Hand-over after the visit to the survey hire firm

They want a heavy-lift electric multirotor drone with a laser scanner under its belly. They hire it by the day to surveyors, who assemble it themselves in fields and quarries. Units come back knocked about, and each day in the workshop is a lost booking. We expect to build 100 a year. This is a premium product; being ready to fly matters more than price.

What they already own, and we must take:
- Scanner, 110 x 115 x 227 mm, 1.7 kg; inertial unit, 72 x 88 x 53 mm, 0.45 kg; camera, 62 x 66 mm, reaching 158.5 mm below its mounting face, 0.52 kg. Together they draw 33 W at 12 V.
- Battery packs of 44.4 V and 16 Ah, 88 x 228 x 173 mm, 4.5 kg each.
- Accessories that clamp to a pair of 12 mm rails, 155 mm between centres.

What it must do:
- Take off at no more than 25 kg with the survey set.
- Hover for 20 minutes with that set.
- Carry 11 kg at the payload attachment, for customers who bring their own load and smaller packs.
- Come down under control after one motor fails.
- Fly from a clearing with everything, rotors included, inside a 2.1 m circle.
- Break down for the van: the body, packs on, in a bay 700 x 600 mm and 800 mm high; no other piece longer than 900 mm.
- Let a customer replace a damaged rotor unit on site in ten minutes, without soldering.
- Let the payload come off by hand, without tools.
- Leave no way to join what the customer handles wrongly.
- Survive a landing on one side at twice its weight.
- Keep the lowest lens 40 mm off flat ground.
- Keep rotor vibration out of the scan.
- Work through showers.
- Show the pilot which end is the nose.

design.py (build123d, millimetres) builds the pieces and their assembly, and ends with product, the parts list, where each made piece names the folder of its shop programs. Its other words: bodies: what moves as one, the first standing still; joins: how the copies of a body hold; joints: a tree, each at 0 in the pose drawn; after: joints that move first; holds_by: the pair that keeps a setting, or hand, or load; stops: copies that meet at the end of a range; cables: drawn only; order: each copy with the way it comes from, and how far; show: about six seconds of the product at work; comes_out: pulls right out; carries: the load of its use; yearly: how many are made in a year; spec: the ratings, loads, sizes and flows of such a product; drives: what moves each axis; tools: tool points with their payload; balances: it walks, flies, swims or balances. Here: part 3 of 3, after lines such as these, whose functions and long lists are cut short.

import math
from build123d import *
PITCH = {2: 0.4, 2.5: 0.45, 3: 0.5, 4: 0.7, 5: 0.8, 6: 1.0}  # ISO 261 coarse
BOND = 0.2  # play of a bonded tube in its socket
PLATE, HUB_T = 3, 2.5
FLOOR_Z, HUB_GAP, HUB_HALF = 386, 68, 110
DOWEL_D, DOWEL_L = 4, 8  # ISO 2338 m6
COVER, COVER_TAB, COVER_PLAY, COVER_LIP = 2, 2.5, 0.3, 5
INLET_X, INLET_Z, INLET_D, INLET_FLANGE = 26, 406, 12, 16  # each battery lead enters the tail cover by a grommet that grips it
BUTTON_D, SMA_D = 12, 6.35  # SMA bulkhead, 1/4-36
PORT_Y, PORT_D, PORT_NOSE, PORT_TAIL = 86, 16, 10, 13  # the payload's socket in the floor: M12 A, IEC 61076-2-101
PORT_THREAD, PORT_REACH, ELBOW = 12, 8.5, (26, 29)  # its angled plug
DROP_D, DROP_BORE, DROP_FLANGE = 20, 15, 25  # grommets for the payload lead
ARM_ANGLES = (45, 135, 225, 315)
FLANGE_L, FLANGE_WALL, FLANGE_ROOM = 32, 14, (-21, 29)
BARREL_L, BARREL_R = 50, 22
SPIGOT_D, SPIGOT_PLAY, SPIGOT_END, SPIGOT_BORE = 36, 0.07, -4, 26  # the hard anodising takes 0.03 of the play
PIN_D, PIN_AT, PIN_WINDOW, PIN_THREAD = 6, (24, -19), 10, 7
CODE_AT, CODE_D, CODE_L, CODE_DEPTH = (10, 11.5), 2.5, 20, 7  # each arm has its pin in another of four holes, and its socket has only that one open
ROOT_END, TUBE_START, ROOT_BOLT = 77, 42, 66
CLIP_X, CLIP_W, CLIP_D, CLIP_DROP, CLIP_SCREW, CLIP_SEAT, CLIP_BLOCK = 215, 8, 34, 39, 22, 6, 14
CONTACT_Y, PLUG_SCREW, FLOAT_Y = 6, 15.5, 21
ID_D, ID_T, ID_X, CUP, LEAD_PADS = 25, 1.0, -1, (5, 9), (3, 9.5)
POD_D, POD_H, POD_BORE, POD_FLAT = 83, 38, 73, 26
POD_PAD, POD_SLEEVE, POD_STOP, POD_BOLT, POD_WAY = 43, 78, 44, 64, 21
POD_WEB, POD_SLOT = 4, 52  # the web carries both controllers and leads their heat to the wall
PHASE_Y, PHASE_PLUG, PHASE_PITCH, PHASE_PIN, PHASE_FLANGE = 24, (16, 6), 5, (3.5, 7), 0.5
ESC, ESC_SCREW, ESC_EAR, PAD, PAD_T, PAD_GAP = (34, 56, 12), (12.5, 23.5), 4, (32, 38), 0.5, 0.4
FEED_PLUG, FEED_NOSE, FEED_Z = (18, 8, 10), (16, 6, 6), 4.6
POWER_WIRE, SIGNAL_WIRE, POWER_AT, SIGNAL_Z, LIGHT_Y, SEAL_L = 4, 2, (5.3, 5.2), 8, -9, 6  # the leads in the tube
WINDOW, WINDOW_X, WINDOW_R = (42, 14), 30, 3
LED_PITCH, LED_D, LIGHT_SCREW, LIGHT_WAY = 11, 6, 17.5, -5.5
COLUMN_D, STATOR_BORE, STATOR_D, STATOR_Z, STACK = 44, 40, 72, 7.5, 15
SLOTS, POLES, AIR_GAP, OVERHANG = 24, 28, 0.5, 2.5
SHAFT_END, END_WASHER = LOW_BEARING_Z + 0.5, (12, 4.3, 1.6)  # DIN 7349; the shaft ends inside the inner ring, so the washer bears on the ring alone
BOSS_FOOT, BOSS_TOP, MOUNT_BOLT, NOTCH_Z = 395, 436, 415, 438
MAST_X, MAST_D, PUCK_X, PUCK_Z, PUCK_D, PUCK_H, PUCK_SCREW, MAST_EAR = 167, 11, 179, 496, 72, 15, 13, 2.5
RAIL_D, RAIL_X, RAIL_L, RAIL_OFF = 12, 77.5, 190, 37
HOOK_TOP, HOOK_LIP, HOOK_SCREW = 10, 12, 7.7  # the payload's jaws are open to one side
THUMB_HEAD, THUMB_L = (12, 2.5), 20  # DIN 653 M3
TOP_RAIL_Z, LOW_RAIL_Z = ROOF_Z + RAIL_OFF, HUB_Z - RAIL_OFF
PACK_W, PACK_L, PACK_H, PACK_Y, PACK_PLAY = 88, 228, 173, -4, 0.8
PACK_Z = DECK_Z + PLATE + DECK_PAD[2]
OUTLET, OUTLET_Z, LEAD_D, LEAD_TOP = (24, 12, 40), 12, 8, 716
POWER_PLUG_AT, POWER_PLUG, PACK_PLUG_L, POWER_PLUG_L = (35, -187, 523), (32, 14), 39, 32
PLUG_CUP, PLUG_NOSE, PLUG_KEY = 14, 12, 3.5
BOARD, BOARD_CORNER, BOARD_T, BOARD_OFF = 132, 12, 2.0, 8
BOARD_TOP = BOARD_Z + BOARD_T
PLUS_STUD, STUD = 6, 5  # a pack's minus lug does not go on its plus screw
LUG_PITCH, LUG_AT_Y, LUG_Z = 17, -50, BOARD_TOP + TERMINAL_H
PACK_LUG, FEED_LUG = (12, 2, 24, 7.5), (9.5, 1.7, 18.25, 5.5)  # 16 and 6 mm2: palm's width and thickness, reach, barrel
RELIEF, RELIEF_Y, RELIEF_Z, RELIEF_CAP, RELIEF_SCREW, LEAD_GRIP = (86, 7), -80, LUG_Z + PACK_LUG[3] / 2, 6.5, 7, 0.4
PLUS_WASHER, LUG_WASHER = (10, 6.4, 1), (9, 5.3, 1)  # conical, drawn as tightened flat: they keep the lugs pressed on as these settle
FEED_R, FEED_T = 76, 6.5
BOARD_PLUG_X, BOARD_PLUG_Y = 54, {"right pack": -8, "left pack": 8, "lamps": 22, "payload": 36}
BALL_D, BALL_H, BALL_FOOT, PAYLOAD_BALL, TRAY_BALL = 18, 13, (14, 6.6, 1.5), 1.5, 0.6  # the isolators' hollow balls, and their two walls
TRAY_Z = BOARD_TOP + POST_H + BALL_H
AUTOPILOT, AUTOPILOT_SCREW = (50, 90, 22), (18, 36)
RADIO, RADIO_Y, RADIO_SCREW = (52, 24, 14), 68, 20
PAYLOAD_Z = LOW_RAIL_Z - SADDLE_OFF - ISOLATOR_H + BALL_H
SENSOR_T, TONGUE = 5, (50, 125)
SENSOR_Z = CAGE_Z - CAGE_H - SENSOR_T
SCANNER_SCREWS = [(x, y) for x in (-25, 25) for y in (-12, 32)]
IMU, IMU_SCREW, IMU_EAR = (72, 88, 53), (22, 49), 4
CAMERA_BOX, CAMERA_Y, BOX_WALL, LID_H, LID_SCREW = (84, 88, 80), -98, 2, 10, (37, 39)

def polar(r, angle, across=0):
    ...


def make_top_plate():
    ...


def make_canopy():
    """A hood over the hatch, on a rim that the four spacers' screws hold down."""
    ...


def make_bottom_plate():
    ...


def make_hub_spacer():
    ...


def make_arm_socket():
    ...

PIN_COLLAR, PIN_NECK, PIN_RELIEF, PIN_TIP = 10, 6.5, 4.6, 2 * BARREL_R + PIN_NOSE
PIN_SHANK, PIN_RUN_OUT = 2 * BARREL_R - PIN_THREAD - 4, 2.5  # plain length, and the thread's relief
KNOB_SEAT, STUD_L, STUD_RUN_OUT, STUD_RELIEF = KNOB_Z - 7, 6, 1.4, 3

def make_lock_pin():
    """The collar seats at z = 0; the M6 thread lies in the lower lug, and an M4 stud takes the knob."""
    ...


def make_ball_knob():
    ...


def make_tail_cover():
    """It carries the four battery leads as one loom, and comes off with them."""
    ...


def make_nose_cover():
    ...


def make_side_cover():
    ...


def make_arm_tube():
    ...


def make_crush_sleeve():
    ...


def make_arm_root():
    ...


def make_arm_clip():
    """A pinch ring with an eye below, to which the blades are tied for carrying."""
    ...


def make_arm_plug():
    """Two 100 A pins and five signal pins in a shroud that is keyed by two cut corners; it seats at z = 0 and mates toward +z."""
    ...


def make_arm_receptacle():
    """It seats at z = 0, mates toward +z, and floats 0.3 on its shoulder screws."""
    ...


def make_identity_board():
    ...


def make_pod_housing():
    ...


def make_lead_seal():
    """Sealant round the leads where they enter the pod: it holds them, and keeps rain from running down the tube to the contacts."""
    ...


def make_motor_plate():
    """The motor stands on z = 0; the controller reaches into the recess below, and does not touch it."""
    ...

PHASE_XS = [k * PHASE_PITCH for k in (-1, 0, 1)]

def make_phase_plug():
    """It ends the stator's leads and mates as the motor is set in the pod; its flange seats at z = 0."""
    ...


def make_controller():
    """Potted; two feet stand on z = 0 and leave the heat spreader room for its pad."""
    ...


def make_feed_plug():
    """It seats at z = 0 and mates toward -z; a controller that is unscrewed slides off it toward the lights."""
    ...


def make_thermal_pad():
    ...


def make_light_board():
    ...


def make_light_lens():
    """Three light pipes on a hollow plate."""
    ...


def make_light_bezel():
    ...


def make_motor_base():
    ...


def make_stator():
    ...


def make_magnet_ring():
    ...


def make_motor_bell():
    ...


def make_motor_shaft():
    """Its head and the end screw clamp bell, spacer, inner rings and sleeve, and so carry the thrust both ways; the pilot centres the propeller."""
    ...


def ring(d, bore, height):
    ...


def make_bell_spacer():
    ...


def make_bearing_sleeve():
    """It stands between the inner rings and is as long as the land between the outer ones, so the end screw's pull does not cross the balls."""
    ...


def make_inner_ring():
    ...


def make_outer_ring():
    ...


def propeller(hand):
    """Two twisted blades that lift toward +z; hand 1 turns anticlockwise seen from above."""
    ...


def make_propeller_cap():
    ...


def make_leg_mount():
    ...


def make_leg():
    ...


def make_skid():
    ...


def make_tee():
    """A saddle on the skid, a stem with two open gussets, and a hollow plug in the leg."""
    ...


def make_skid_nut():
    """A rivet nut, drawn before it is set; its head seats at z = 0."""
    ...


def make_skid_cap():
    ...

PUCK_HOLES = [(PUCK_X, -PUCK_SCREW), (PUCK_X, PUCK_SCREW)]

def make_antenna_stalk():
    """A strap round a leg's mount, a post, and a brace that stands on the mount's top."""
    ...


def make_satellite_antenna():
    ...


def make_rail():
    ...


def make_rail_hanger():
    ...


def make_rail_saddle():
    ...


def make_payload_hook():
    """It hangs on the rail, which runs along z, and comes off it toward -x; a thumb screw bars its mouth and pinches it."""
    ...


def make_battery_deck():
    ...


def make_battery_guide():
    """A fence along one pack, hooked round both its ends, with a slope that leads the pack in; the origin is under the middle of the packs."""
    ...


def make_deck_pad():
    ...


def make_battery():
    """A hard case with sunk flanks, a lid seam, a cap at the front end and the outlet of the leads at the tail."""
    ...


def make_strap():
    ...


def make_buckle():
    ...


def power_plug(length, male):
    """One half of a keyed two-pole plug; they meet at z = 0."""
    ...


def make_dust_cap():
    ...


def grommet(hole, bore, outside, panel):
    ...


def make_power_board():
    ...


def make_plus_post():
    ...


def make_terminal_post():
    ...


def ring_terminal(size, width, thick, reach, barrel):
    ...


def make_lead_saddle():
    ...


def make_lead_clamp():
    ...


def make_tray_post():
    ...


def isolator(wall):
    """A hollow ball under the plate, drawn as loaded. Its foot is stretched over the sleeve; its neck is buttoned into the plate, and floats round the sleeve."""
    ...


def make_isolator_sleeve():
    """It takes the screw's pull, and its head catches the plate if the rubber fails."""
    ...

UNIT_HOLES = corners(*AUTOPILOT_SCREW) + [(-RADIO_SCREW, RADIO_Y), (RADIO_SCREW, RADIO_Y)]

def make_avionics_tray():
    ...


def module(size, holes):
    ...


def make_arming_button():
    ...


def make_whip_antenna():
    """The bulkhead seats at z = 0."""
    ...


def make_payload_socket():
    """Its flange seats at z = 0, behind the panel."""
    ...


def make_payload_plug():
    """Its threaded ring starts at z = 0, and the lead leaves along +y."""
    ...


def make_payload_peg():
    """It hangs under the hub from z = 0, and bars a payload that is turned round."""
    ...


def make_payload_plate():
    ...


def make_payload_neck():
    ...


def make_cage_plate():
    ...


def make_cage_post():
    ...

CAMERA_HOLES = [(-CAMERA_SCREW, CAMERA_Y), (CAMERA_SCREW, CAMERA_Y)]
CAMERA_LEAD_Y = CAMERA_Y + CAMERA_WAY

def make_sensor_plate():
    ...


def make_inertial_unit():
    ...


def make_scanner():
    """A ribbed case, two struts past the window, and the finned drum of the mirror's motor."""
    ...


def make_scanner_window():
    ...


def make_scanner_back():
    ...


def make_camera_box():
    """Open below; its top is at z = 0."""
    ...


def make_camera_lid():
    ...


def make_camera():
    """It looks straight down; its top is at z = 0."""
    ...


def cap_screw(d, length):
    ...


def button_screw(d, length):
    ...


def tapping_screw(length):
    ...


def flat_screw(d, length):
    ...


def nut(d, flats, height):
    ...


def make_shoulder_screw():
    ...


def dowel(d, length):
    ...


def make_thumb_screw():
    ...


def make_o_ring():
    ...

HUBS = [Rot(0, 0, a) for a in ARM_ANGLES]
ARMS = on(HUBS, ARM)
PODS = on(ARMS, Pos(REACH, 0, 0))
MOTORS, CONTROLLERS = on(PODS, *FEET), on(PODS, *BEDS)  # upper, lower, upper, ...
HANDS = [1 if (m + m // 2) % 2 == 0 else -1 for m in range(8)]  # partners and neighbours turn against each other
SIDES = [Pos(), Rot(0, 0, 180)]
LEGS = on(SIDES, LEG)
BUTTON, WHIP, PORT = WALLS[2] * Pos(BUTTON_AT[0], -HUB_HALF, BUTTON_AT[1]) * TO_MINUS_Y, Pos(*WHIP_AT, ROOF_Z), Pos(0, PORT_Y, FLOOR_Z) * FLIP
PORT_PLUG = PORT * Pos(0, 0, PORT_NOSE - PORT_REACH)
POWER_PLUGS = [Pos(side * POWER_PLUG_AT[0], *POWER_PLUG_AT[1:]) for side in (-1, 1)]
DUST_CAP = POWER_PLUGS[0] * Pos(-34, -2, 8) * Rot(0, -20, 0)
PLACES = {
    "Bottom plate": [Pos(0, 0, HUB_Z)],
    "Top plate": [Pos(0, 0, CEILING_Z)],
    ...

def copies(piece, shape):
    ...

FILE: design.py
if __name__ == "__main__":
    m3x8, m4x10, pin = button_screw(3, 8), button_screw(4, 10), dowel(DOWEL_D, DOWEL_L)
    tapping, lock_nut, light_board, lens = tapping_screw(9.5), nut(4, 7, 5), make_light_board(), make_light_lens()
    assembly = Compound(children=[
        *copies("Bottom plate", make_bottom_plate()),  # Bottom plate
        *copies("Top plate", make_top_plate()),  # Top plate
        *copies("Hub spacer", make_hub_spacer()),  # Hub spacer
        *copies("Floor screw", m4x10),  # Floor screw
        *copies("Roof screw", m4x10),  # Roof screw
        *copies("Canopy", make_canopy()),  # Canopy
        *copies("Canopy screw", button_screw(4, 12)),  # Canopy screw
        *copies("Arm socket", make_arm_socket()),  # Arm socket
        *copies("Socket dowel", pin),  # Socket dowel
        *copies("Blanking screw", cap_screw(4, 8)),  # Blanking screw
        *copies("Arm receptacle", make_arm_receptacle()),  # Arm receptacle
        *copies("Shoulder screw", make_shoulder_screw()),  # Shoulder screw
        *copies("Clamp screw", button_screw(5, 40)),  # Clamp screw
        *copies("Lock pin", make_lock_pin()),  # Lock pin
        *copies("Ball knob", make_ball_knob()),  # Ball knob
        *copies("Tail cover", make_tail_cover()),  # Tail cover
        *copies("Nose cover", make_nose_cover()),  # Nose cover
        *copies("Side cover", make_side_cover()),  # Side cover
        *copies("Cover screw", m3x8),  # Cover screw
        *copies("Inlet grommet", grommet(INLET_D, LEAD_D, INLET_FLANGE, COVER)),  # Inlet grommet
        *copies("Floor grommet", grommet(DROP_D, DROP_BORE, DROP_FLANGE, PLATE)),  # Floor grommet
        *copies("Arm tube", make_arm_tube()),  # Arm tube
        *copies("Arm root", make_arm_root()),  # Arm root
        *copies("Key", pin),  # Key
        *copies("Coding pin", dowel(CODE_D, CODE_L)),  # Coding pin
        *copies("O-ring", make_o_ring()),  # O-ring
        *copies("Arm crush sleeve", make_crush_sleeve()),  # Arm crush sleeve
        *copies("Arm bolt", button_screw(4, 40)),  # Arm bolt
        *copies("Arm nut", lock_nut),  # Arm nut
        *copies("Arm clip", make_arm_clip()),  # Arm clip
        *copies("Clip screw", tapping_screw(13)),  # Clip screw
        *copies("Arm plug", make_arm_plug()),  # Arm plug
        *copies("Plug screw", cap_screw(2.5, 8)),  # Plug screw
        *copies("Identity board", make_identity_board()),  # Identity board
        *copies("Pod housing", make_pod_housing()),  # Pod housing
        *copies("Lead seal", make_lead_seal()),  # Lead seal
        *copies("Red light board", light_board),  # Red light board
        *copies("Green light board", light_board),  # Green light board
        *copies("Red lens", lens),  # Red lens
        *copies("Green lens", lens),  # Green lens
        *copies("Light bezel", make_light_bezel()),  # Light bezel
        *copies("Light screw", cap_screw(2, 10)),  # Light screw
        *copies("Motor plate", make_motor_plate()),  # Motor plate
        *copies("Rim screw", flat_screw(3, 8)),  # Rim screw
        *copies("Motor screw", flat_screw(4, 10)),  # Motor screw
        *copies("Phase plug", make_phase_plug()),  # Phase plug
        *copies("Thermal pad", make_thermal_pad()),  # Thermal pad
        *copies("Motor controller", make_controller()),  # Motor controller
        *copies("Controller screw", m3x8),  # Controller screw
        *copies("Feed plug", make_feed_plug()),  # Feed plug
        *copies("Motor base", make_motor_base()),  # Motor base
        *copies("Stator", make_stator()),  # Stator
        *copies("Bearing outer ring", make_outer_ring()),  # Bearing outer ring
        *copies("Bearing inner ring", make_inner_ring()),  # Bearing inner ring
        *copies("Motor bell", make_motor_bell()),  # Motor bell
        *copies("Magnet ring", make_magnet_ring()),  # Magnet ring
        *copies("Motor shaft", make_motor_shaft()),  # Motor shaft
        *copies("Bell spacer", make_bell_spacer()),  # Bell spacer
        *copies("Bearing sleeve", make_bearing_sleeve()),  # Bearing sleeve
        *copies("End washer", ring(*END_WASHER)),  # End washer
        *copies("End screw", button_screw(4, 8)),  # End screw
        *copies("Propeller CCW", propeller(1)),  # Propeller CCW
        *copies("Propeller CW", propeller(-1)),  # Propeller CW
        *copies("Propeller cap", make_propeller_cap()),  # Propeller cap
        *copies("Propeller screw", button_screw(3, 16)),  # Propeller screw
        *copies("Leg mount", make_leg_mount()),  # Leg mount
        *copies("Mount dowel", pin),  # Mount dowel
        *copies("Leg", make_leg()),  # Leg
        *copies("Tee", make_tee()),  # Tee
        *copies("Skid", make_skid()),  # Skid
        *copies("Skid nut", make_skid_nut()),  # Skid nut
        *copies("Skid screw", button_screw(5, 20)),  # Skid screw
        *copies("Skid cap", make_skid_cap()),  # Skid cap
        *copies("Leg crush sleeve", make_crush_sleeve()),  # Leg crush sleeve
        *copies("Leg bolt", button_screw(4, 35)),  # Leg bolt
        *copies("Stalk bolt", button_screw(4, 45)),  # Stalk bolt
        *copies("Leg nut", lock_nut),  # Leg nut
        *copies("Antenna stalk", make_antenna_stalk()),  # Antenna stalk
        *copies("Satellite antenna", make_satellite_antenna()),  # Satellite antenna
        *copies("Antenna screw", m3x8),  # Antenna screw
        *copies("Rail hanger", make_rail_hanger()),  # Rail hanger
        *copies("Hanger screw", m4x10),  # Hanger screw
        *copies("Rail", make_rail()),  # Rail
        *copies("Rail saddle", make_rail_saddle()),  # Rail saddle
        *copies("Jaw screw", cap_screw(3, 16)),  # Jaw screw
        *copies("Payload hook", make_payload_hook()),  # Payload hook
        *copies("Thumb screw", make_thumb_screw()),  # Thumb screw
        *copies("Battery deck", make_battery_deck()),  # Battery deck
        *copies("Deck screw", m4x10),  # Deck screw
        *copies("Deck pad", make_deck_pad()),  # Deck pad
        *copies("Battery guide", make_battery_guide()),  # Battery guide
        *copies("Guide screw", tapping),  # Guide screw
        *copies("Battery", make_battery()),  # Battery
        *copies("Strap", make_strap()),  # Strap
        *copies("Buckle", make_buckle()),  # Buckle
        *copies("Power plug", power_plug(POWER_PLUG_L, True)),  # Power plug
        *copies("Pack plug", power_plug(PACK_PLUG_L, False)),  # Pack plug
        *copies("Dust cap", make_dust_cap()),  # Dust cap
        *copies("Power board", make_power_board()),  # Power board
        *copies("Board spacer", ring(8, 4.3, BOARD_OFF)),  # Board spacer
        *copies("Board screw", button_screw(4, 20)),  # Board screw
        *copies("Plus post", make_plus_post()),  # Plus post
        *copies("Terminal post", make_terminal_post()),  # Terminal post
        *copies("Ring terminal", ring_terminal(PLUS_STUD, *PACK_LUG)),  # Ring terminal
        *copies("Minus terminal", ring_terminal(STUD, *PACK_LUG)),  # Minus terminal
        *copies("Feed terminal", ring_terminal(STUD, *FEED_LUG)),  # Feed terminal
        *copies("Plus washer", ring(*PLUS_WASHER)),  # Plus washer
        *copies("Terminal washer", ring(*LUG_WASHER)),  # Terminal washer
        *copies("Plus screw", button_screw(PLUS_STUD, 12)),  # Plus screw
        *copies("Terminal screw", button_screw(STUD, 12)),  # Terminal screw
        *copies("Lead saddle", make_lead_saddle()),  # Lead saddle
        *copies("Saddle screw", tapping),  # Saddle screw
        *copies("Lead clamp", make_lead_clamp()),  # Lead clamp
        *copies("Lead clamp screw", tapping_screw(13)),  # Lead clamp screw
        *copies("Tray post", make_tray_post()),  # Tray post
        *copies("Tray isolator", isolator(TRAY_BALL)),  # Tray isolator
        *copies("Isolator", isolator(PAYLOAD_BALL)),  # Isolator

        *copies("Isolator sleeve", make_isolator_sleeve()),  # Isolator sleeve
        *copies("Isolator screw", button_screw(4, 30)),  # Isolator screw
        *copies("Avionics tray", make_avionics_tray()),  # Avionics tray
        *copies("Autopilot", module(AUTOPILOT, UNIT_HOLES[:4])),  # Autopilot
        *copies("Radio", module(RADIO, [(x, 0) for x, _ in UNIT_HOLES[4:]])),  # Radio
        *copies("Unit screw", m3x8),  # Unit screw
        *copies("Arming button", make_arming_button()),  # Arming button
        *copies("Button nut", nut(BUTTON_D, 14, 3)),  # Button nut
        *copies("Whip antenna", make_whip_antenna()),  # Whip antenna
        *copies("Antenna nut", nut(SMA_D, 8, 2)),  # Antenna nut
        *copies("Payload socket", make_payload_socket()),  # Payload socket
        *copies("Socket nut", nut(PORT_D, 19, 3)),  # Socket nut
        *copies("Payload plug", make_payload_plug()),  # Payload plug
        *copies("Payload peg", make_payload_peg()),  # Payload peg
        *copies("Peg screw", m4x10),  # Peg screw
        *copies("Payload plate", make_payload_plate()),  # Payload plate
        *copies("Payload neck", make_payload_neck()),  # Payload neck
        *copies("Neck screw", m4x10),  # Neck screw
        *copies("Cage plate", make_cage_plate()),  # Cage plate
        *copies("Cage post", make_cage_post()),  # Cage post
        *copies("Cage screw", m4x10),  # Cage screw
        *copies("Sensor plate", make_sensor_plate()),  # Sensor plate
        *copies("Sensor screw", flat_screw(4, 12)),  # Sensor screw
        *copies("Inertial unit", make_inertial_unit()),  # Inertial unit
        *copies("Inertial unit screw", m3x8),  # Inertial unit screw
        *copies("Scanner", make_scanner()),  # Scanner
        *copies("Scanner window", make_scanner_window()),  # Scanner window
        *copies("Scanner back", make_scanner_back()),  # Scanner back
        *copies("Camera box", make_camera_box()),  # Camera box
        *copies("Camera", make_camera()),  # Camera
        *copies("Camera lid", make_camera_lid()),  # Camera lid
        *copies("Lid screw", tapping_screw(19)),  # Lid screw
    ])


# ---------------------------------------------------------------- the product

def names(piece, part=0, of=1):
    """The copies of a piece, or those of one part in so many: of one arm in 4, of one motor in 8."""
    count = len(PLACES[piece]) // of
    return [f"{piece}-{part * count + i + 1}" for i in range(count)]


def point(frame, *xyz):
    return [round(v, 3) for v in (frame * Pos(*xyz)).position]


def way(frame, *xyz):
    return [round(v, 6) for v in (frame * Pos(*xyz)).position - frame.position]


def put(copies, toward=(0, 0, 1), travel=60, frame=Pos()):
    return {"put": copies, "from": way(frame, *toward), "travel": travel}


def drive(copies, travel=50):
    """Steps for screws and nuts, each along its own axis."""
    steps = {}
    for copy in copies:
        piece, number = copy.rsplit("-", 1)
        steps.setdefault(tuple(way(PLACES[piece][int(number) - 1], 0, 0, 1)), []).append(copy)
    return [put(alike, axis, travel) for axis, alike in steps.items()]


def aside(group, first, *steps):
    return {"group": group, "steps": [{"put": first}, *steps]}


def light(k, kind):
    return f"{'Red' if k < 2 else 'Green'} {kind}-{k % 2 + 1}"


def blade(m):
    return f"Propeller {'CCW' if HANDS[m] > 0 else 'CW'}-{m // 2 + 1}"


def rotor(m):
    return f"{'lower' if m % 2 else 'upper'} rotor {m // 2 + 1}"


ABOVE, BELOW = (0, 0, 1), (0, 0, -1)
PIN_OUT = 360 * PIN_TIP / PITCH[PIN_D]  # lifts a lock pin clear


def motor_steps(m):
    def one(piece):
        return names(piece, m, 8)

    frame, outer, inner = MOTORS[m], one("Bearing outer ring"), one("Bearing inner ring")
    return [aside(f"bell {m + 1}", one("Motor bell"), put(one("Motor shaft"), ABOVE, 50, frame), put(one("Magnet ring"), BELOW, 50, frame), put(one("Bell spacer"), BELOW, 40, frame)),
            aside(f"motor {m + 1}", one("Motor base"), put([outer[1], inner[1]], ABOVE, 20, frame), put(one("Stator"), ABOVE, 30, frame), put([f"@bell {m + 1}"], ABOVE, 40, frame),
                  put(one("Bearing sleeve"), BELOW, 30, frame), put([outer[0], inner[0]], BELOW, 20, frame), *drive(one("End washer"), 10), *drive(one("End screw")),
                  put(one("Motor plate"), BELOW, 20, frame), *drive(one("Motor screw")), put(one("Phase plug"), BELOW, 20, frame))]


def controller_steps(m):
    frame = CONTROLLERS[m]
    return [put(names("Thermal pad", m, 8), ABOVE, 30, frame), put(names("Motor controller", m, 8), ABOVE, 30, frame), *drive(names("Controller screw", m, 8)),
            {"put": names("Feed plug", m, 8), "path": [way(frame, -FEED_NOSE[2] - 0.5, 0, 0), way(frame, 0, 0, 20)]}]


def arm_steps(k):
    def one(piece):
        return names(piece, k, 4)

    frame, outward, inward = ARMS[k], (1, 0, 0), (-1, 0, 0)
    return [*motor_steps(2 * k), *motor_steps(2 * k + 1),
            aside(f"plug {k + 1}", one("Arm plug"), put(one("Identity board"), outward, 20, frame)),
            aside(f"arm {k + 1}", one("Arm tube"), put(one("Arm clip"), outward, 190, frame), *drive(one("Clip screw")), put(one("Arm root"), inward, 50, frame),
                  put(one("Key"), (0, -1, 0), 15, frame), *drive(one("Coding pin"), 15), put(one("O-ring"), inward, 30, frame), put(one("Pod housing"), outward, 50, frame),
                  put([f"@plug {k + 1}"], inward, 30, frame), *drive(one("Plug screw")), *drive(one("Arm crush sleeve")), *drive(one("Arm bolt")), *drive(one("Arm nut")),
                  *controller_steps(2 * k), *controller_steps(2 * k + 1),
                  put([light(k, "light board")], outward, 20, frame), put([light(k, "lens")], outward, 20, frame), put(one("Light bezel"), outward, 20, frame), *drive(one("Light screw")),
                  {"put": one("Lead seal"), "in_place": "poured"}, put([f"@motor {2 * k + 1}"], ABOVE, 30, frame), put([f"@motor {2 * k + 2}"], BELOW, 30, frame), *drive(one("Rim screw"))),
            put([f"@arm {k + 1}"], outward, 90, frame), *drive(one("Clamp screw")), aside(f"pin {k + 1}", one("Lock pin"), *drive(one("Ball knob"), 15)),
            {"put": [f"@pin {k + 1}"], "path": [way(frame, 0, 0, PIN_TIP + 1), way(frame, 40, 0, 0)]}]


def socket_steps(k):
    def one(piece):
        return names(piece, k, 4)

    return [aside(f"socket {k + 1}", one("Arm socket"), *drive(one("Socket dowel"), 15), *drive(one("Blanking screw")), put(one("Arm receptacle"), (-1, 0, 0), 40, ARMS[k]), *drive(one("Shoulder screw"))),
            put([f"@socket {k + 1}"])]


def mount_steps(k):
    return [aside(f"mount {k + 1}", names("Leg mount", k, 2), *drive(names("Mount dowel", k, 2), 15)), put([f"@mount {k + 1}"])]


def leg_steps(k):
    def one(piece):
        return names(piece, k, 2)

    frame, nuts = LEGS[k], one("Leg nut")
    return [aside(f"leg {k + 1}", one("Skid"), *drive(one("Skid nut"), 20), put(one("Tee"), ABOVE, 30, frame), *drive(one("Skid screw")),
                  *drive(one("Skid cap")), put(one("Leg"), ABOVE, 80, frame), *drive(one("Leg bolt")), *drive(nuts[:1])),
            put([f"@leg {k + 1}"], BELOW, 50, frame), *drive(one("Leg crush sleeve"), 40),
            aside(f"stalk {k + 1}", one("Antenna stalk"), put(one("Satellite antenna")), *drive(one("Antenna screw"), 15)), put([f"@stalk {k + 1}"], (1, 0, 0), 60, frame),
            *drive(one("Stalk bolt")), *drive(nuts[1:], 15)]


def prop_steps(m):
    return [put([blade(m)], ABOVE, 20, MOTORS[m]), *drive(names("Propeller cap", m, 8)), *drive(names("Propeller screw", m, 8))]


SCANNER_PARTS = ["Scanner-1", "Scanner window-1", "Scanner back-1"]
SENSOR_SCREWS = names("Sensor screw")
ORDER = [
    {"put": ["Bottom plate-1"]}, put(["Payload socket-1"]), *drive(["Socket nut-1"]), put(names("Rail hanger", 0, 2), BELOW), *drive(names("Hanger screw", 0, 2)),
    put(["Payload peg-1"], BELOW), *drive(["Peg screw-1"]),
    *[step for k in range(4) for step in socket_steps(k)], *mount_steps(0), *mount_steps(1), put(names("Hub spacer")), *drive(names("Floor screw")),
    aside("power", ["Power board-1"], put(names("Plus post") + names("Terminal post"), travel=20)),
    put(names("Board spacer")), put(["@power"], travel=80), put(names("Tray post")), *drive(names("Board screw")), put(["Lead saddle-1"]), *drive(names("Saddle screw")),
    aside("tail", ["Tail cover-1"], *drive(names("Inlet grommet"), 20)), put(["@tail"], (0, -1, 0)),
    put(names("Ring terminal") + names("Minus terminal") + names("Feed terminal"), travel=20),
    *drive(names("Plus washer") + names("Terminal washer"), 20), *drive(names("Plus screw") + names("Terminal screw")),
    put(["Lead clamp-1"], travel=20), *drive(names("Lead clamp screw")),
    aside("avionics", ["Avionics tray-1"], put(names("Tray isolator"), BELOW, 20), put(["Autopilot-1", "Radio-1"]), *drive(names("Unit screw"))),
    put(["@avionics"]), put(names("Isolator sleeve", 0, 2)), *drive(names("Isolator screw", 0, 2)),
    aside("roof", ["Top plate-1"], put(names("Rail hanger", 1, 2)), *drive(names("Hanger screw", 1, 2))), put(["@roof"]), *drive(names("Roof screw")),
    put(["Canopy-1"]), *drive(names("Canopy screw")),
    aside("nose", ["Nose cover-1"], *drive(["Arming button-1"]), *drive(["Button nut-1"])), put(["@nose"], (0, 1, 0)),
    put(["Side cover-1"], (1, 0, 0), 80), put(["Side cover-2"], (-1, 0, 0), 80), *drive(names("Cover screw"), 15), put(["Whip antenna-1"]), *drive(["Antenna nut-1"], 15),
    put(names("Rail"), (0, -1, 0), 200), put(names("Rail saddle", 0, 2), (0, 1, 0)), put(names("Rail saddle", 1, 2), (0, -1, 0)), *drive(names("Jaw screw"), 25),
    *leg_steps(0), *leg_steps(1),
    aside("deck", ["Battery deck-1"], put(names("Battery guide")), *drive(names("Guide screw"))), put(["@deck"]), *drive(names("Deck screw")), put(names("Deck pad")),
    aside("neck", ["Cage plate-1"], put(["Floor grommet-2"], travel=20), put(["Payload neck-1"]), *drive(names("Neck screw", 1, 2))),
    aside("payload plate", ["Payload plate-1"], put(["Floor grommet-1"], travel=20), put(names("Isolator"), BELOW, 20), put(names("Isolator sleeve", 1, 2), BELOW, 30),
          put(names("Payload hook")), *drive(names("Isolator screw", 1, 2))),
    aside("payload", ["Sensor plate-1"], put(names("Cage post")), *drive(SENSOR_SCREWS[:4]), put(SCANNER_PARTS, BELOW), put(["Camera box-1"], BELOW), put(["Camera-1"], BELOW, 100),
          *drive(SENSOR_SCREWS[4:]), put(["Camera lid-1"], BELOW, 100), *drive(names("Lid screw")), put(["Inertial unit-1"], travel=80), *drive(names("Inertial unit screw")),
          put(["@neck"]), *drive(names("Cage screw")), put(["@payload plate"]), *drive(names("Neck screw", 0, 2))),
    {"put": ["@payload"], "path": [[-HOOK_LIP - RAIL_D, 0, 0], [0, 0, -60]]},
    *[{"put": names("Thumb screw", end, 2), "path": [[0, 0, THUMB_L + 1], [0, y, 0]]} for end, y in enumerate((80, -80))],
    {"put": ["Payload plug-1"], "path": [[0, 0, -PORT_NOSE], [0, 80, 0]]},
    *[step for k in range(4) for step in arm_steps(k)],
    put(["Battery-1"], travel=200), put(["Battery-2"], travel=200),
    {"put": names("Strap"), "in_place": "threaded"}, put(names("Buckle"), (1, 0, 0), 20),
    put(names("Power plug"), (0, -1, 0)), put(names("Pack plug"), travel=30), put(["Dust cap-1"], (0, -1, 0)),
    *[step for m in range(8) for step in prop_steps(m)],
]


def lead(d, finish, body, *stations):
    """A cable through stations (frame, point, heading)."""
    return {"d": d, "finish": finish, "through": [[body, point(frame, *xyz), way(frame, *Vector(heading).normalized())] for frame, xyz, heading in stations]}


HUB, EAST, WEST, NORTH, SOUTH = Pos(), (1, 0, 0), (-1, 0, 0), (0, 1, 0), (0, -1, 0)
POLARITY = {1: "red silicone", -1: "black silicone"}
UNIT_Z, UNIT_HIGH = TRAY_Z + PLATE + 8, TRAY_Z + PLATE + 17  # two rows of sockets on the autopilot
CUP_END, RECEPTACLE_END = SPIGOT_END + 12, -FLANGE_WALL - 14


def arm_cables(k):
    arm, pod, hub, body = ARMS[k], PODS[k], HUBS[k], f"arm {k + 1}"
    seal, wall, (wide, high) = 1 - POD_STOP, -POD_BORE / 2, POWER_AT
    back, level, round_end = -ESC[0] / 2 - FEED_PLUG[2], POD_WEB / 2 + FEED_Z, POD_BORE / 2 - 3
    cables = []
    for up, foot in zip((1, -1), MOTORS[2 * k:2 * k + 2]):
        for side, finish in POLARITY.items():  # the lower controller lies upside down, so its pair makes half a twist in the tube
            twist = [(arm, (CLIP_X, 0, -high - side * 2.1), (1, -side * 0.05, 0))] * (up < 0)
            cables.append(lead(POWER_WIRE, finish, body, (arm, (CUP_END, side * CONTACT_Y, up * 2.1), EAST), (arm, (ROOT_BOLT - 15, side * wide, up * high), EAST), (arm, (ROOT_END + 20, side * wide, up * high), EAST),
                               *twist, *[(pod, (x, up * side * wide, up * z), EAST) for x, z in ((-POD_SLEEVE - 20, high), (wall, high), (back, level))]))
        cables.append(lead(SIGNAL_WIRE, "grey plastic", body, (arm, (ID_X + ID_T, LEAD_PADS[0], up * LEAD_PADS[1]), EAST), (arm, (ROOT_BOLT - 15, 4.5, up * 9.8), EAST), (pod, (3 - POD_BOLT, 4.5, up * 9.8), EAST),
                           (pod, (seal, 0, up * SIGNAL_Z), EAST), (pod, (wall, 0, up * SIGNAL_Z), EAST), (pod, (back, 0, up * level), EAST)))
        for x, finish in zip(PHASE_XS, ("red silicone", "yellow silicone", "black silicone")):
            cables.append(lead(2.6, finish, body, (foot, (x, PHASE_Y + 0.6, STATOR_Z - OVERHANG), BELOW), (foot, (x, PHASE_Y + 0.6, -BOND), BELOW)))
    cables.append(lead(SIGNAL_WIRE, "grey plastic", body, (arm, (ID_X + ID_T, -LEAD_PADS[0], LEAD_PADS[1]), EAST), (arm, (20, -4, 9.5), (1, -0.2, 0)), (arm, (ROOT_BOLT - 15, -9.5, 4), (1, -0.05, -0.1)),
                       (arm, (ROOT_END + 20, LIGHT_Y, 0), EAST), (pod, (wall, LIGHT_Y, 0), EAST), (pod, (-26, -19, 0), (0.5, -1, 0.15)), (pod, (*polar(round_end, 240), 4), (1, -0.6, 0.1)),
                       (pod, (0, -round_end, 4.5), EAST), (pod, (*polar(round_end, 300), 4.5), (1, 0.7, 0)), (pod, (20, -19, 2.5), (-0.1, 1, -0.3)), (pod, (19.5, -12, 0), NORTH),
                       (pod, (POD_FLAT, LIGHT_WAY, 0), EAST), (pod, (WINDOW_X, LIGHT_WAY, 0), EAST)))
    for side, finish in POLARITY.items():
        cables.append(lead(5, finish, "hub", (hub, (FEED_R + FEED_LUG[2], side * FEED_T, LUG_Z + FEED_LUG[3] / 2), EAST), (arm, (RECEPTACLE_END, side * CONTACT_Y, 0), EAST)))
    x, y = (math.copysign(1, v) for v in polar(1, ARM_ANGLES[k]))
    cables.append(lead(3, "grey plastic", "hub", (HUB, (x * AUTOPILOT[0] / 2, y * 28, UNIT_Z + 3), (x, 0, 0)), (hub, (75, 0, UNIT_Z + 3), EAST), (arm, (RECEPTACLE_END, 0, 3), EAST)))
    return cables


def battery_cables(side):
    """Minus and plus run side by side from the pack to the board, and hang in a drip loop before they rise to the tail cover."""
    x, y, z = POWER_PLUG_AT
    outlet_y, cables = PACK_Y - PACK_L / 2 - OUTLET[1] / 2, []
    for pole in (-1, 1):
        pack_x, plug_x, lug_x = side * PACK_W / 2 + pole * 4.2, side * x + pole * CONTACT_Y, side * INLET_X + pole * LUG_PITCH / 2
        cables.append(lead(LEAD_D, "black silicone", "hub", (HUB, (pack_x, outlet_y, PACK_Z + OUTLET_Z + OUTLET[2]), ABOVE), (HUB, (pack_x, outlet_y + 1.5, LEAD_TOP - 26), ABOVE),
                           (HUB, (pack_x, outlet_y - 24.5, LEAD_TOP), SOUTH), (HUB, (pack_x, outlet_y - 50, LEAD_TOP - 22), (0, -0.16, -1)), (HUB, (plug_x, y, z + PACK_PLUG_L), BELOW),
                           (HUB, (plug_x, y, z + PLUG_CUP), BELOW)))
        cables.append(lead(LEAD_D, "black silicone", "hub", (HUB, (plug_x, y, z - PLUG_CUP), BELOW), (HUB, (plug_x, y, z - POWER_PLUG_L), BELOW), (HUB, (plug_x, y, INLET_Z + 30), BELOW),
                           (HUB, (lug_x, y + 36, INLET_Z - 8), NORTH), (HUB, (lug_x, -HUB_HALF - 3, INLET_Z), NORTH), (HUB, (lug_x, -HUB_HALF + 5, INLET_Z), NORTH),
                           (HUB, (lug_x, RELIEF_Y - RELIEF[1] / 2, RELIEF_Z), NORTH), (HUB, (lug_x, LUG_AT_Y - PACK_LUG[2], RELIEF_Z), NORTH)))
    return cables


IMU_Z = SENSOR_Z + SENSOR_T
PORT_END = FLOOR_Z + PORT_TAIL
# Supply: two 12S packs in parallel, 44.4 V, each with its 200 A slow fuse, by 6 AWG leads and keyed anti-spark plugs to its own three shunts on the power board; 75 A in hover.
#   The autopilot reads each pack's current: it holds each to 150 A, or 200 A for 10 s, does not arm while one pack charges the other, and lands when one drops out.
#   44.4 V: from the board's posts by 10 AWG pairs to each arm receptacle, and by 12 AWG pairs to each 80 A controller (50 A peak); three phase leads go on to its stator.
#   5 V 3 A, twice, each from its own converter behind a 1 A fuse, and good down to 18 V on the bus: to the autopilot's two power inputs, each with one pack's current and the voltage.
#     Either one feeds the autopilot, the radio and both satellite antennas, which are alone on the CAN line and terminate its two ends.
#   5 V 0.8 A for the arms, from a third converter and fuse: to the autopilot's output rail, which is apart from its own supply, and on by each arm's five-core cable
#     (5 V, ground, identity, and a DShot wire for each controller) to the identity board, which feeds the light board through a 0.35 A resettable fuse.
#   12 V 3.3 A, from a fourth converter behind a 2 A fuse, which is shed below 36 V: to the payload socket (two pins a pole), which also takes position, time pulse, commands and trigger from the autopilot.
#     The inertial unit's lead plugs in there, and the unit feeds the scanner and the camera.
#   The board's latching plugs differ by rail: six ways for each autopilot input, five for the arms' 5 V, and four for the 12 V, whose header so takes no other lead
#   Heading comes from the two satellite antennas and the compasses in them, 180 mm and more from the heavy leads; the autopilot's own compass is not used.
#   The motors have no brakes or encoders. The arming button lets the autopilot run the controllers; in flight the radio's kill switch stops them. Pulling both plugs isolates the aircraft.
#   The signal leads end in the bought units' own plugs and sockets, which are not drawn
CABLES = [
    *battery_cables(-1), *battery_cables(1), *[cable for k in range(4) for cable in arm_cables(k)],
    *[lead(3.5, "grey plastic", "hub", (HUB, (BOARD_PLUG_X, y, BOARD_TOP), ABOVE), (HUB, (BOARD_PLUG_X, y, UNIT_HIGH - 14), ABOVE), (HUB, (BOARD_PLUG_X - 14, y, UNIT_HIGH), WEST), (HUB, (AUTOPILOT[0] / 2, y, UNIT_HIGH), WEST))
      for plug, y in BOARD_PLUG_Y.items() if plug != "payload"],
    lead(3, "grey plastic", "hub", (HUB, (0, AUTOPILOT[1] / 2, UNIT_Z), NORTH), (HUB, (0, RADIO_Y - RADIO[1] / 2, UNIT_Z), NORTH)),
    lead(2, "black plastic", "hub", (HUB, (-RADIO[0] / 2, RADIO_Y, UNIT_Z - 3), WEST), (HUB, (-58, 52, UNIT_Z - 6), (-1, -1.3, 0)), (HUB, (-84, 20, NOTCH_Z - 3), WEST), (HUB, (-HUB_HALF - 1, 20, NOTCH_Z - 3), WEST),
         (HUB, (-142, 56, NOTCH_Z - 3), (-0.6, 1, 0)), (WHIP, (0, 0, -9), ABOVE)),
    *[lead(1.5, finish, "hub", (HUB, (AUTOPILOT[0] / 2 - 6 - side * 2, AUTOPILOT[1] / 2, UNIT_HIGH), NORTH), (HUB, (BUTTON.position.X - side * 2.5 + 1, RADIO_Y - 4, UNIT_Z + 3), (0.2, 1, -1.1)), (BUTTON, (side * 2.5, 0, -23), ABOVE))
      for side, finish in POLARITY.items()],
    *[lead(3, "black plastic", "hub", (side, (AUTOPILOT[0] / 2, 0, UNIT_Z), EAST), (side, (BOARD_PLUG_X + 4, 0, UNIT_Z), EAST), (side, (84, 20, NOTCH_Z - 3), EAST), (side, (HUB_HALF + 1, 20, NOTCH_Z - 3), EAST),
           (side, (142, 7, 462), (1, -0.1, 1.2)), (side, (PUCK_X - 23, 7, PUCK_Z), ABOVE)) for side in SIDES],
    lead(3, "red silicone", "hub", (HUB, (BOARD_PLUG_X, BOARD_PLUG_Y["payload"], BOARD_TOP), ABOVE), (HUB, (BOARD_PLUG_X, 50, BOARD_TOP + 21), NORTH), (HUB, (18, PORT_Y, BOARD_TOP + 21), WEST), (HUB, (2, PORT_Y, PORT_END), BELOW)),
    lead(3, "grey plastic", "hub", (HUB, (-AUTOPILOT[0] / 2, 38, UNIT_HIGH), WEST), (HUB, (-38, 52, UNIT_HIGH), NORTH), (HUB, (-36, 78, UNIT_Z - 3), (0.3, 1, -1)), (HUB, (-16, PORT_Y, PORT_END + 17), (1, 0, -0.4)), (HUB, (-2, PORT_Y, PORT_END), BELOW)),
    lead(6, "black plastic", "hub", (PORT_PLUG, (0, ELBOW[1], ELBOW[0]), NORTH), (HUB, (0, 30, LOW_RAIL_Z + 16), SOUTH), (HUB, (0, 0, PAYLOAD_Z + PLATE + 4), BELOW), (HUB, (0, 0, IMU_Z + IMU[2]), BELOW)),
    lead(4, "black plastic", "hub", (HUB, (0, IMU[1] / 2, IMU_Z + 20), NORTH), (HUB, (0, IMU[1] / 2 + 20, IMU_Z), BELOW), (HUB, (0, IMU[1] / 2 + 20, SENSOR_Z), BELOW)),
    lead(3, "black plastic", "hub", (HUB, (0, -IMU[1] / 2, IMU_Z + 22), SOUTH), (HUB, (0, CAMERA_LEAD_Y, IMU_Z + 2), BELOW), (HUB, (0, CAMERA_LEAD_Y, SENSOR_Z - BOX_WALL), BELOW)),
    lead(2, "black rubber", "hub", (POWER_PLUGS[0], (-POWER_PLUG[0] / 2, 0, 35), WEST), (POWER_PLUGS[0], (-35, -1, 19), BELOW), (DUST_CAP, (0, 0, 0), BELOW)),  # the dust cap's lanyard
]


def made(piece, material, finish, folder=None):
    return {piece: {"folder": folder or piece.lower().replace(" ", "_"), "material": material, "finish": finish}}


def unit(name, finish, material, grams, threads=(), **more):
    return {"bought": name, "finish": finish, "material": material, "grams": grams, "threads": list(threads), **more}


def thread(d, start, length, male=False, pitch=None):
    x, y, z = start
    return {"male": male, "d": d, "pitch": pitch or PITCH[d], "from": [x, y, z], "to": [x, y, z + length]}


LAMINATE, AL6061, AL7075 = "phenolic laminate", "aluminium 6061-T6", "aluminium 7075-T6"
BLACK, NYLON = "black anodised", "#202022 plastic"
MADE = [
    *[made(piece, LAMINATE, "#1c1c1e plastic") for piece in ("Battery deck", "Avionics tray", "Cage plate")],
    *[made(piece, AL7075, BLACK) for piece in ("Bottom plate", "Top plate", "Arm tube", "Leg", "Skid", "Rail", "Arm socket", "Arm root")],
    *[made(piece, AL6061, BLACK) for piece in ("Hub spacer", "Pod housing", "Motor plate", "Motor base", "Motor bell", "Propeller cap", "Leg mount", "Tee", "Rail hanger", "Rail saddle", "Payload hook", "Payload peg", "Payload plate", "Payload neck")],
    *[made(piece, AL6061, "aluminium") for piece in ("Tray post", "Isolator sleeve", "Cage post", "Sensor plate")],
    *[made(piece, "stainless steel 303", "stainless steel") for piece in ("Motor shaft", "Bell spacer", "Bearing sleeve")],
    *[made(piece, "brass C360", "tin") for piece in ("Plus post", "Terminal post")],
    *[made(piece, AL6061, BLACK, "crush_sleeve") for piece in ("Arm crush sleeve", "Leg crush sleeve")],
    made("Lock pin", "stainless steel 303", "stainless steel"),
    *[made(piece, "PA12", NYLON) for piece in ("Canopy", "Tail cover", "Nose cover", "Side cover", "Arm clip", "Light bezel", "Lead saddle", "Lead clamp", "Antenna stalk", "Battery guide", "Camera box", "Camera lid")],
    made("Red lens", "resin", "#ff2a20 plastic", "light_lens"), made("Green lens", "resin", "#20e878 plastic", "light_lens"),
    made("Deck pad", "rubber EPDM", "black rubber"),
    *[made(piece, "FR4", "green plastic") for piece in ("Power board", "Identity board", "Red light board", "Green light board")],
]
SCREWS = {
    "ISO7380 M4x10": ("Floor screw", "Roof screw", "Hanger screw", "Deck screw", "Neck screw", "Cage screw", "Peg screw"), "ISO7380 M4x8": ("End screw",), "ISO7380 M4x12": ("Canopy screw",),
    "ISO7380 M4x20": ("Board screw",), "ISO7380 M4x30": ("Isolator screw",), "ISO7380 M4x35": ("Leg bolt",), "ISO7380 M4x40": ("Arm bolt",), "ISO7380 M4x45": ("Stalk bolt",),
    "ISO7380 M5x12": ("Terminal screw",), "ISO7380 M5x20": ("Skid screw",), "ISO7380 M5x40": ("Clamp screw",), "ISO7380 M6x12": ("Plus screw",),
    "ISO7380 M3x8": ("Cover screw", "Controller screw", "Antenna screw", "Unit screw", "Inertial unit screw"), "ISO7380 M3x16": ("Propeller screw",),
    "ISO4762 M2x10": ("Light screw",), "ISO4762 M2.5x8": ("Plug screw",), "ISO4762 M3x16": ("Jaw screw",), "ISO4762 M4x8": ("Blanking screw",),
    "ISO10642 M3x8": ("Rim screw",), "ISO10642 M4x10": ("Motor screw",), "ISO10642 M4x12": ("Sensor screw",),
    "TAPPING 2.9x9.5": ("Guide screw", "Saddle screw"), "TAPPING 2.9x13": ("Clip screw", "Lead clamp screw"), "TAPPING 2.9x19": ("Lid screw",),
    "ISO10511 M4": ("Arm nut", "Leg nut"), "ISO2338 4x8": ("Key", "Socket dowel", "Mount dowel"), "ISO2338 2.5x20": ("Coding pin",),
    "ORING 32x2": ("O-ring",), "BEARING 6900": ("Bearing outer ring", "Bearing inner ring"),
}
MOTOR_KIT = "frameless brushless outrunner motor 7215, 24 slots 28 poles, 120 KV, 44.4 V, 50 A peak"
SCANNER_UNIT = "rotating-mirror laser scanner, 12 V 18 W"
STRAP_UNIT, BUTTON_UNIT, WHIP_UNIT = "cam buckle strap 25 mm", "sealed arming switch M12 x 0.75, momentary, 2 A", "whip antenna 900 MHz with SMA bulkhead"
PACK_CONNECTOR, PORT_UNIT = "anti-spark battery connector 150 A, 300 A for 10 s, keyed and touch-proof", "sealed panel socket with nut, IEC 61076-2-101 M12 A-coded, 8 poles of 2 A"
UNITS = {
    "Stator": unit(MOTOR_KIT, "copper", "copper on silicon steel", 235),
    "Magnet ring": unit(MOTOR_KIT, "#232325 paint", "steel and neodymium", 135),
    "End washer": unit("thick washer DIN 7349 M4, 4.3 x 12 x 1.6, 200 HV, zinc steel", "zinc steel", "steel", 1.24),
    "Propeller CCW": unit("carbon propeller 28 x 9.2 inch, anticlockwise", "#18181a plastic", "carbon fibre", 85),
    "Propeller CW": unit("carbon propeller 28 x 9.2 inch, clockwise", "#18181a plastic", "carbon fibre", 85),
    "Motor controller": unit("brushless speed controller 12S 80 A, DShot, potted, with link capacitors and over-current cut-off", "#30343a plastic", "aluminium and epoxy", 55),
    "Feed plug": unit("keyed cable plug, 2 power pins 60 A and 2 signal pins", "#e0a020 plastic", "nylon and gilt brass", 5),
    "Phase plug": unit("blind-mate plug, 3 bullet pins 60 A", "#e0a020 plastic", "nylon and gilt brass", 3),
    "Thermal pad": unit("self-adhesive thermal gap pad 38 x 32 x 0.5, 6 W/mK", "#7f9fc0 plastic", "silicone", 1.8),
    "Lead seal": unit("neutral-cure silicone sealant", "black rubber", "silicone", 2),
    "Arm plug": unit("hybrid panel plug, 2 power pins 100 A and 5 signal pins", "#e0a020 plastic", "nylon and gilt brass", 14),
    "Arm receptacle": unit("hybrid float-mount receptacle, 2 power sockets 100 A and 5 signal sockets", "#e0a020 plastic", "nylon and gilt brass", 16),
    "Shoulder screw": unit("shoulder screw 4 x 6, M3, 12.9", "blackened steel", "alloy steel 12.9", 1.7, [thread(3, (0, 0, -1.5), -5.5, True)]),
    "Ball knob": unit("ball knob DIN 319 C16, M4, black", "#181818 plastic", "bakelite", 3, [thread(4, (0, 0, 0), 7.2)]),
    "Inlet grommet": unit("rubber grommet for a 12 mm hole, 12 x 8, 2 mm panel", "black rubber", "rubber", 0.95, flexible=True),
    "Floor grommet": unit("rubber grommet for a 20 mm hole, 20 x 15, 3 mm panel", "black rubber", "rubber", 2, flexible=True),
    # The payload sinks 1 mm and swings at 15 Hz, the tray 0.8 mm and at 18 Hz; the rotors turn at 42 Hz and more
    "Isolator": unit("hollow silicone damping ball 18 x 18, 8 N/mm, 30 N, for a 12 mm hole, 3 mm panel", "#303030 rubber", "silicone", 1.8),
    "Tray isolator": unit("hollow silicone damping ball 18 x 18, 0.5 N/mm, 2 N, for a 12 mm hole, 3 mm panel", "#3070c0 rubber", "silicone", 1.2),
    "Thumb screw": unit("knurled thumb screw DIN 653 M3 x 20, low, head 12 x 2.5", "blackened steel", "steel", 3.2, [thread(3, (0, 0, 0), -THUMB_L, True)]),
    "Skid nut": unit("blind rivet nut M5, flat head, sheet 0.5-3, steel", "zinc steel", "zinc steel", 1.96, [thread(5, (0, 0, -6.5), -5.5)]),
    "Skid cap": unit("rubber end cap for 30 mm tube, 40 long", "black rubber", "rubber", 7),
    "Battery": unit("lithium polymer battery pack 12S, 44.4 V 16 Ah 15C, hard case, with 200 A slow fuse, protection board and thermistor", "#2e2c29 plastic", "cells in a plastic case", 4500),
    "Strap": unit(STRAP_UNIT, "#141414 fabric", "polyester webbing", 22, flexible=True),
    "Buckle": unit(STRAP_UNIT, "zinc", "zinc", 18),
    "Power plug": unit(f"{PACK_CONNECTOR}, plug", "#161616 plastic", "nylon and gilt brass", 22),
    "Pack plug": unit(f"{PACK_CONNECTOR}, socket", "#e09a20 plastic", "nylon and gilt brass", 20),
    "Dust cap": unit("connector dust cap on a lanyard", "black rubber", "rubber", 4),
    "Board spacer": unit("round spacer M4 x 8, bore 4.3, outside 8, nylon", "white plastic", "PA6", 0.35),
    "Ring terminal": unit("bare ring terminal 16 mm2, M6", "tin", "copper, tinned", 4.9),
    "Minus terminal": unit("bare ring terminal 16 mm2, M5", "tin", "copper, tinned", 5),
    "Feed terminal": unit("bare ring terminal 6 mm2, M5", "tin", "copper, tinned", 2.2),
    "Plus washer": unit("serrated conical safety washer VS M6, 6.4 x 10 x 1, zinc flake", "zinc steel", "spring steel", 0.36),
    "Terminal washer": unit("serrated conical safety washer VS M5, 5.3 x 9 x 1, zinc flake", "zinc steel", "spring steel", 0.32),
    "Payload socket": unit(PORT_UNIT, "nickel", "brass, nickel plated", 20, [thread(PORT_D, (0, 0, 0), PORT_NOSE, True, 1.5), thread(PORT_THREAD, (0, 0, PORT_NOSE), -PORT_REACH - 0.5, False, 1)]),
    "Socket nut": unit(PORT_UNIT, "nickel", "brass, nickel plated", 2.8, [thread(PORT_D, (0, 0, 0), 3, False, 1.5)]),
    "Payload plug": unit("angled plug moulded on its lead, IEC 61076-2-101 M12 A-coded, 8 poles of 2 A", "black plastic", "PA66 and brass", 23, [thread(PORT_THREAD, (0, 0, 0), PORT_REACH, True, 1)]),
    "Autopilot": unit("autopilot module with gyros, accelerometers, barometer, two power inputs, a separate output rail, DShot and CAN, 5 V 2.5 W", "#c86420 paint", "aluminium", 90, [thread(3, (x, y, 0), 7) for x, y in UNIT_HOLES[:4]]),
    "Radio": unit("telemetry and control radio 900 MHz, 5 V 4 W", "aluminium", "aluminium", 30, [thread(3, (x, 0, 0), 7) for x, _ in UNIT_HOLES[4:]]),
    "Satellite antenna": unit("GNSS receiver with antenna, compass and time pulse, CAN, 5 V 0.6 W", NYLON, "ABS", 50, [thread(3, (0, y, 0), 7) for _, y in PUCK_HOLES]),
    "Arming button": unit(BUTTON_UNIT, "stainless steel", "stainless steel 304", 6, [thread(BUTTON_D, (0, 0, 0), -12, True, 0.75)]),
    "Button nut": unit(BUTTON_UNIT, "nickel", "nickel brass", 1.1, [thread(BUTTON_D, (0, 0, 0), 3, False, 0.75)]),
    "Whip antenna": unit(WHIP_UNIT, "black plastic", "brass and TPU", 22, [thread(SMA_D, (0, 0, 0), -9, True, 0.706)]),
    "Antenna nut": unit(WHIP_UNIT, "brass", "brass", 0.5, [thread(SMA_D, (0, 0, 0), 2, False, 0.706)]),
    "Inertial unit": unit("inertial navigation unit with logger, inputs for GNSS position, time pulse and trigger, 12 V 10 W", "#e6e4dc paint", "aluminium", 450),
    "Scanner": unit(SCANNER_UNIT, "aluminium", "aluminium", 1450, [thread(4, (x, y, 0), -9) for x, y in SCANNER_SCREWS]),
    "Scanner window": unit(SCANNER_UNIT, "#5a5548 plastic", "glass", 100),
    "Scanner back": unit(SCANNER_UNIT, "#161618 plastic", "aluminium", 150),
    "Camera": unit("mapping camera 24 MP with lens and hood, 12 V 5 W", "#1a1a1a plastic", "aluminium and glass", 520, [thread(4, (x, 0, 0), -9) for x, _ in CAMERA_HOLES]),
}
PIECES = {**{piece: data for entry in MADE for piece, data in entry.items()}, **UNITS,
          **{piece: {"bought": size} for size, pieces in SCREWS.items() for piece in pieces}}
for piece in ("Floor screw", "Roof screw", "Cover screw", "Arm bolt", "Arm nut", "Clip screw", "Rim screw", "Light screw", "Propeller screw", "Skid screw", "Leg bolt", "Jaw screw"):
    PIECES[piece]["finish"] = "blackened steel"
PIECES["Antenna screw"]["finish"] = "stainless steel"  # under the compasses
PIECES["Lock pin"]["threads"] = [thread(PIN_D, (0, 0, -2 * BARREL_R), 2 * BARREL_R - PIN_SHANK - PIN_RUN_OUT, True), thread(4, (0, 0, KNOB_SEAT + STUD_L), STUD_RUN_OUT - STUD_L, True)]
PIECES["Arm socket"]["threads"] = [thread(PIN_D, (*PIN_AT, PIN_THREAD - BARREL_R), -PIN_THREAD)]

ON_ARM = ("Arm tube", "Arm root", "Key", "Coding pin", "O-ring", "Arm crush sleeve", "Lead seal", "Arm bolt", "Arm nut", "Arm clip", "Clip screw", "Arm plug", "Plug screw", "Identity board", "Pod housing", "Light bezel", "Light screw",
          "Motor plate", "Rim screw", "Motor screw", "Phase plug", "Feed plug", "Thermal pad", "Motor controller", "Controller screw", "Motor base", "Stator", "Bearing outer ring")
ON_ROTOR = ("Motor bell", "Magnet ring", "Motor shaft", "Bell spacer", "Bearing sleeve", "End washer", "End screw", "Bearing inner ring", "Propeller cap", "Propeller screw")


def pairs(first, second, how):
    """Each copy of the first piece with its share of the second's."""
    count = len(PLACES[first])
    return [[copy, other, how] for i, copy in enumerate(names(first)) for other in names(second, i, count)]


product = {
    "name": "Heavy-lift X8 multirotor with plug-in arms and a laser scanner",
    "yearly": 100,
    "pieces": PIECES,
    "bodies": {
        "hub": ["Bottom plate-1"],
        **{f"arm {k + 1}": [copy for piece in ON_ARM for copy in names(piece, k, 4)] + [light(k, "light board"), light(k, "lens")] for k in range(4)},
        **{f"lock pin {k + 1}": [f"Lock pin-{k + 1}", f"Ball knob-{k + 1}"] for k in range(4)},
        **{rotor(m): [copy for piece in ON_ROTOR for copy in names(piece, m, 8)] + [blade(m)] for m in range(8)},
    },

    "joins": [
        # Every screw in a tapped hole, but for the terminals' and the thumb screws, has medium threadlocker, and the outer rings have retaining compound as well as their fit; neither is a join here
        *pairs("Motor base", "Stator", "glue"), *pairs("Motor bell", "Magnet ring", "glue"), *pairs("Motor bell", "Motor shaft", "press"),
        *pairs("Motor base", "Bearing outer ring", "press"), *pairs("Pod housing", "Lead seal", "glue"), *pairs("Motor plate", "Phase plug", "glue"), *pairs("Pod housing", "Thermal pad", "glue"),
        *pairs("Arm tube", "Arm root", "glue"), *pairs("Arm tube", "Pod housing", "glue"), *pairs("Arm tube", "Arm clip", "clamp"), *pairs("Arm plug", "Identity board", "solder"),
        *pairs("Arm root", "Key", "press"), *pairs("Arm root", "Coding pin", "press"), *pairs("Arm socket", "Socket dowel", "press"), *pairs("Leg mount", "Mount dowel", "press"),
        *pairs("Leg", "Tee", "glue"), *pairs("Leg", "Leg mount", "glue"), *pairs("Skid", "Tee", "glue"), *pairs("Skid", "Skid nut", "crimp"), *pairs("Battery deck", "Deck pad", "glue"),
        *pairs("Power board", "Plus post", "solder"), *pairs("Power board", "Terminal post", "solder"),
        *[[f"Rail-{first + (i in (1, 2))}", jaw_, "clamp"] for first, four in ((1, names("Rail hanger", 0, 2)), (3, names("Rail hanger", 1, 2)), (1, names("Payload hook")), (3, names("Rail saddle"))) for i, jaw_ in enumerate(four)],
        *pairs("Tail cover", "Inlet grommet", "snap"), *[[f"{plate} plate-1", f"Floor grommet-{i + 1}", "snap"] for i, plate in enumerate(("Payload", "Cage"))],
        *pairs("Avionics tray", "Tray isolator", "snap"), *pairs("Payload plate", "Isolator", "snap"),
        *pairs("Skid", "Skid cap", "press"), *pairs("Power plug", "Pack plug", "press"), *pairs("Motor controller", "Feed plug", "press"),
        *[[ball, sleeve, "press"] for ball, sleeve in zip(names("Tray isolator") + names("Isolator"), names("Isolator sleeve"))],
        *[[strap, pack, "tie"] for strap in names("Strap") for pack in names("Battery")],
    ],
    "joints": [
        *[{"name": f"lock pin {k + 1}", "type": "screw", "on": "hub", "moves": f"lock pin {k + 1}", "at": point(arm, *PIN_AT, 0), "axis": way(arm, *ABOVE), "pitch": PITCH[PIN_D],
           "range": [0, PIN_OUT], "comes_out": True} for k, arm in enumerate(ARMS)],
        *[{"name": f"arm {k + 1}", "type": "slide", "on": "hub", "moves": f"arm {k + 1}", "at": point(arm, BARREL_L / 2, 0, 0), "axis": way(arm, *EAST), "range": [0, 70], "comes_out": True,
           "after": {f"lock pin {k + 1}": PIN_OUT}, "holds_by": [f"Arm socket-{k + 1}", f"Arm root-{k + 1}"]} for k, arm in enumerate(ARMS)],
        *[{"name": rotor(m), "type": "hinge", "on": f"arm {m // 2 + 1}", "moves": rotor(m), "at": point(MOTORS[m], 0, 0, STATOR_Z + STACK / 2), "axis": way(PODS[m // 2], *ABOVE)} for m in range(8)],
    ],
    "stops": [{"joint": f"arm {k + 1}", "at": 0, "between": [f"Arm root-{k + 1}", f"Arm socket-{k + 1}"]} for k in range(4)],
    # 120 KV gives 0.08 N m an ampere: 30 A rated, 50 A peak, 4500 rpm
    "drives": [{"joint": rotor(m), "by": [f"Stator-{m + 1}", f"Magnet ring-{m + 1}"], "rated": 2.4, "peak": 4, "speed": 27000} for m in range(8)],
    "tools": [{"on": "Payload plate-1", "at": [0, 0, PAYLOAD_Z], "payload_kg": 11}],
    "balances": True,  # in flight; on the ground it stands on its skids
    "cables": CABLES,
    "order": ORDER,
    "show": [{"light": True, "seconds": 0.5},
             {"move": {rotor(m): HANDS[m] * 360 for m in range(8)}, "seconds": 2},
             {"move": {rotor(m): HANDS[m] * 2520 for m in range(8)}, "seconds": 4, "steady": True}],
    "carries": [{"on": ["Payload plate-1"], "newtons": 108}],
    "spec": {"grams": 25000, "volts": 44.4, "watts": 3300, "run_hours": 0.33,  # take-off mass, and power and time in hover
             "loads": [{"on": "Pod housing-1", "newtons": 200, "way": way(PODS[0], *ABOVE), "at": point(PODS[0], 0, 0, 0)}]},  # full thrust of one pair of rotors
}
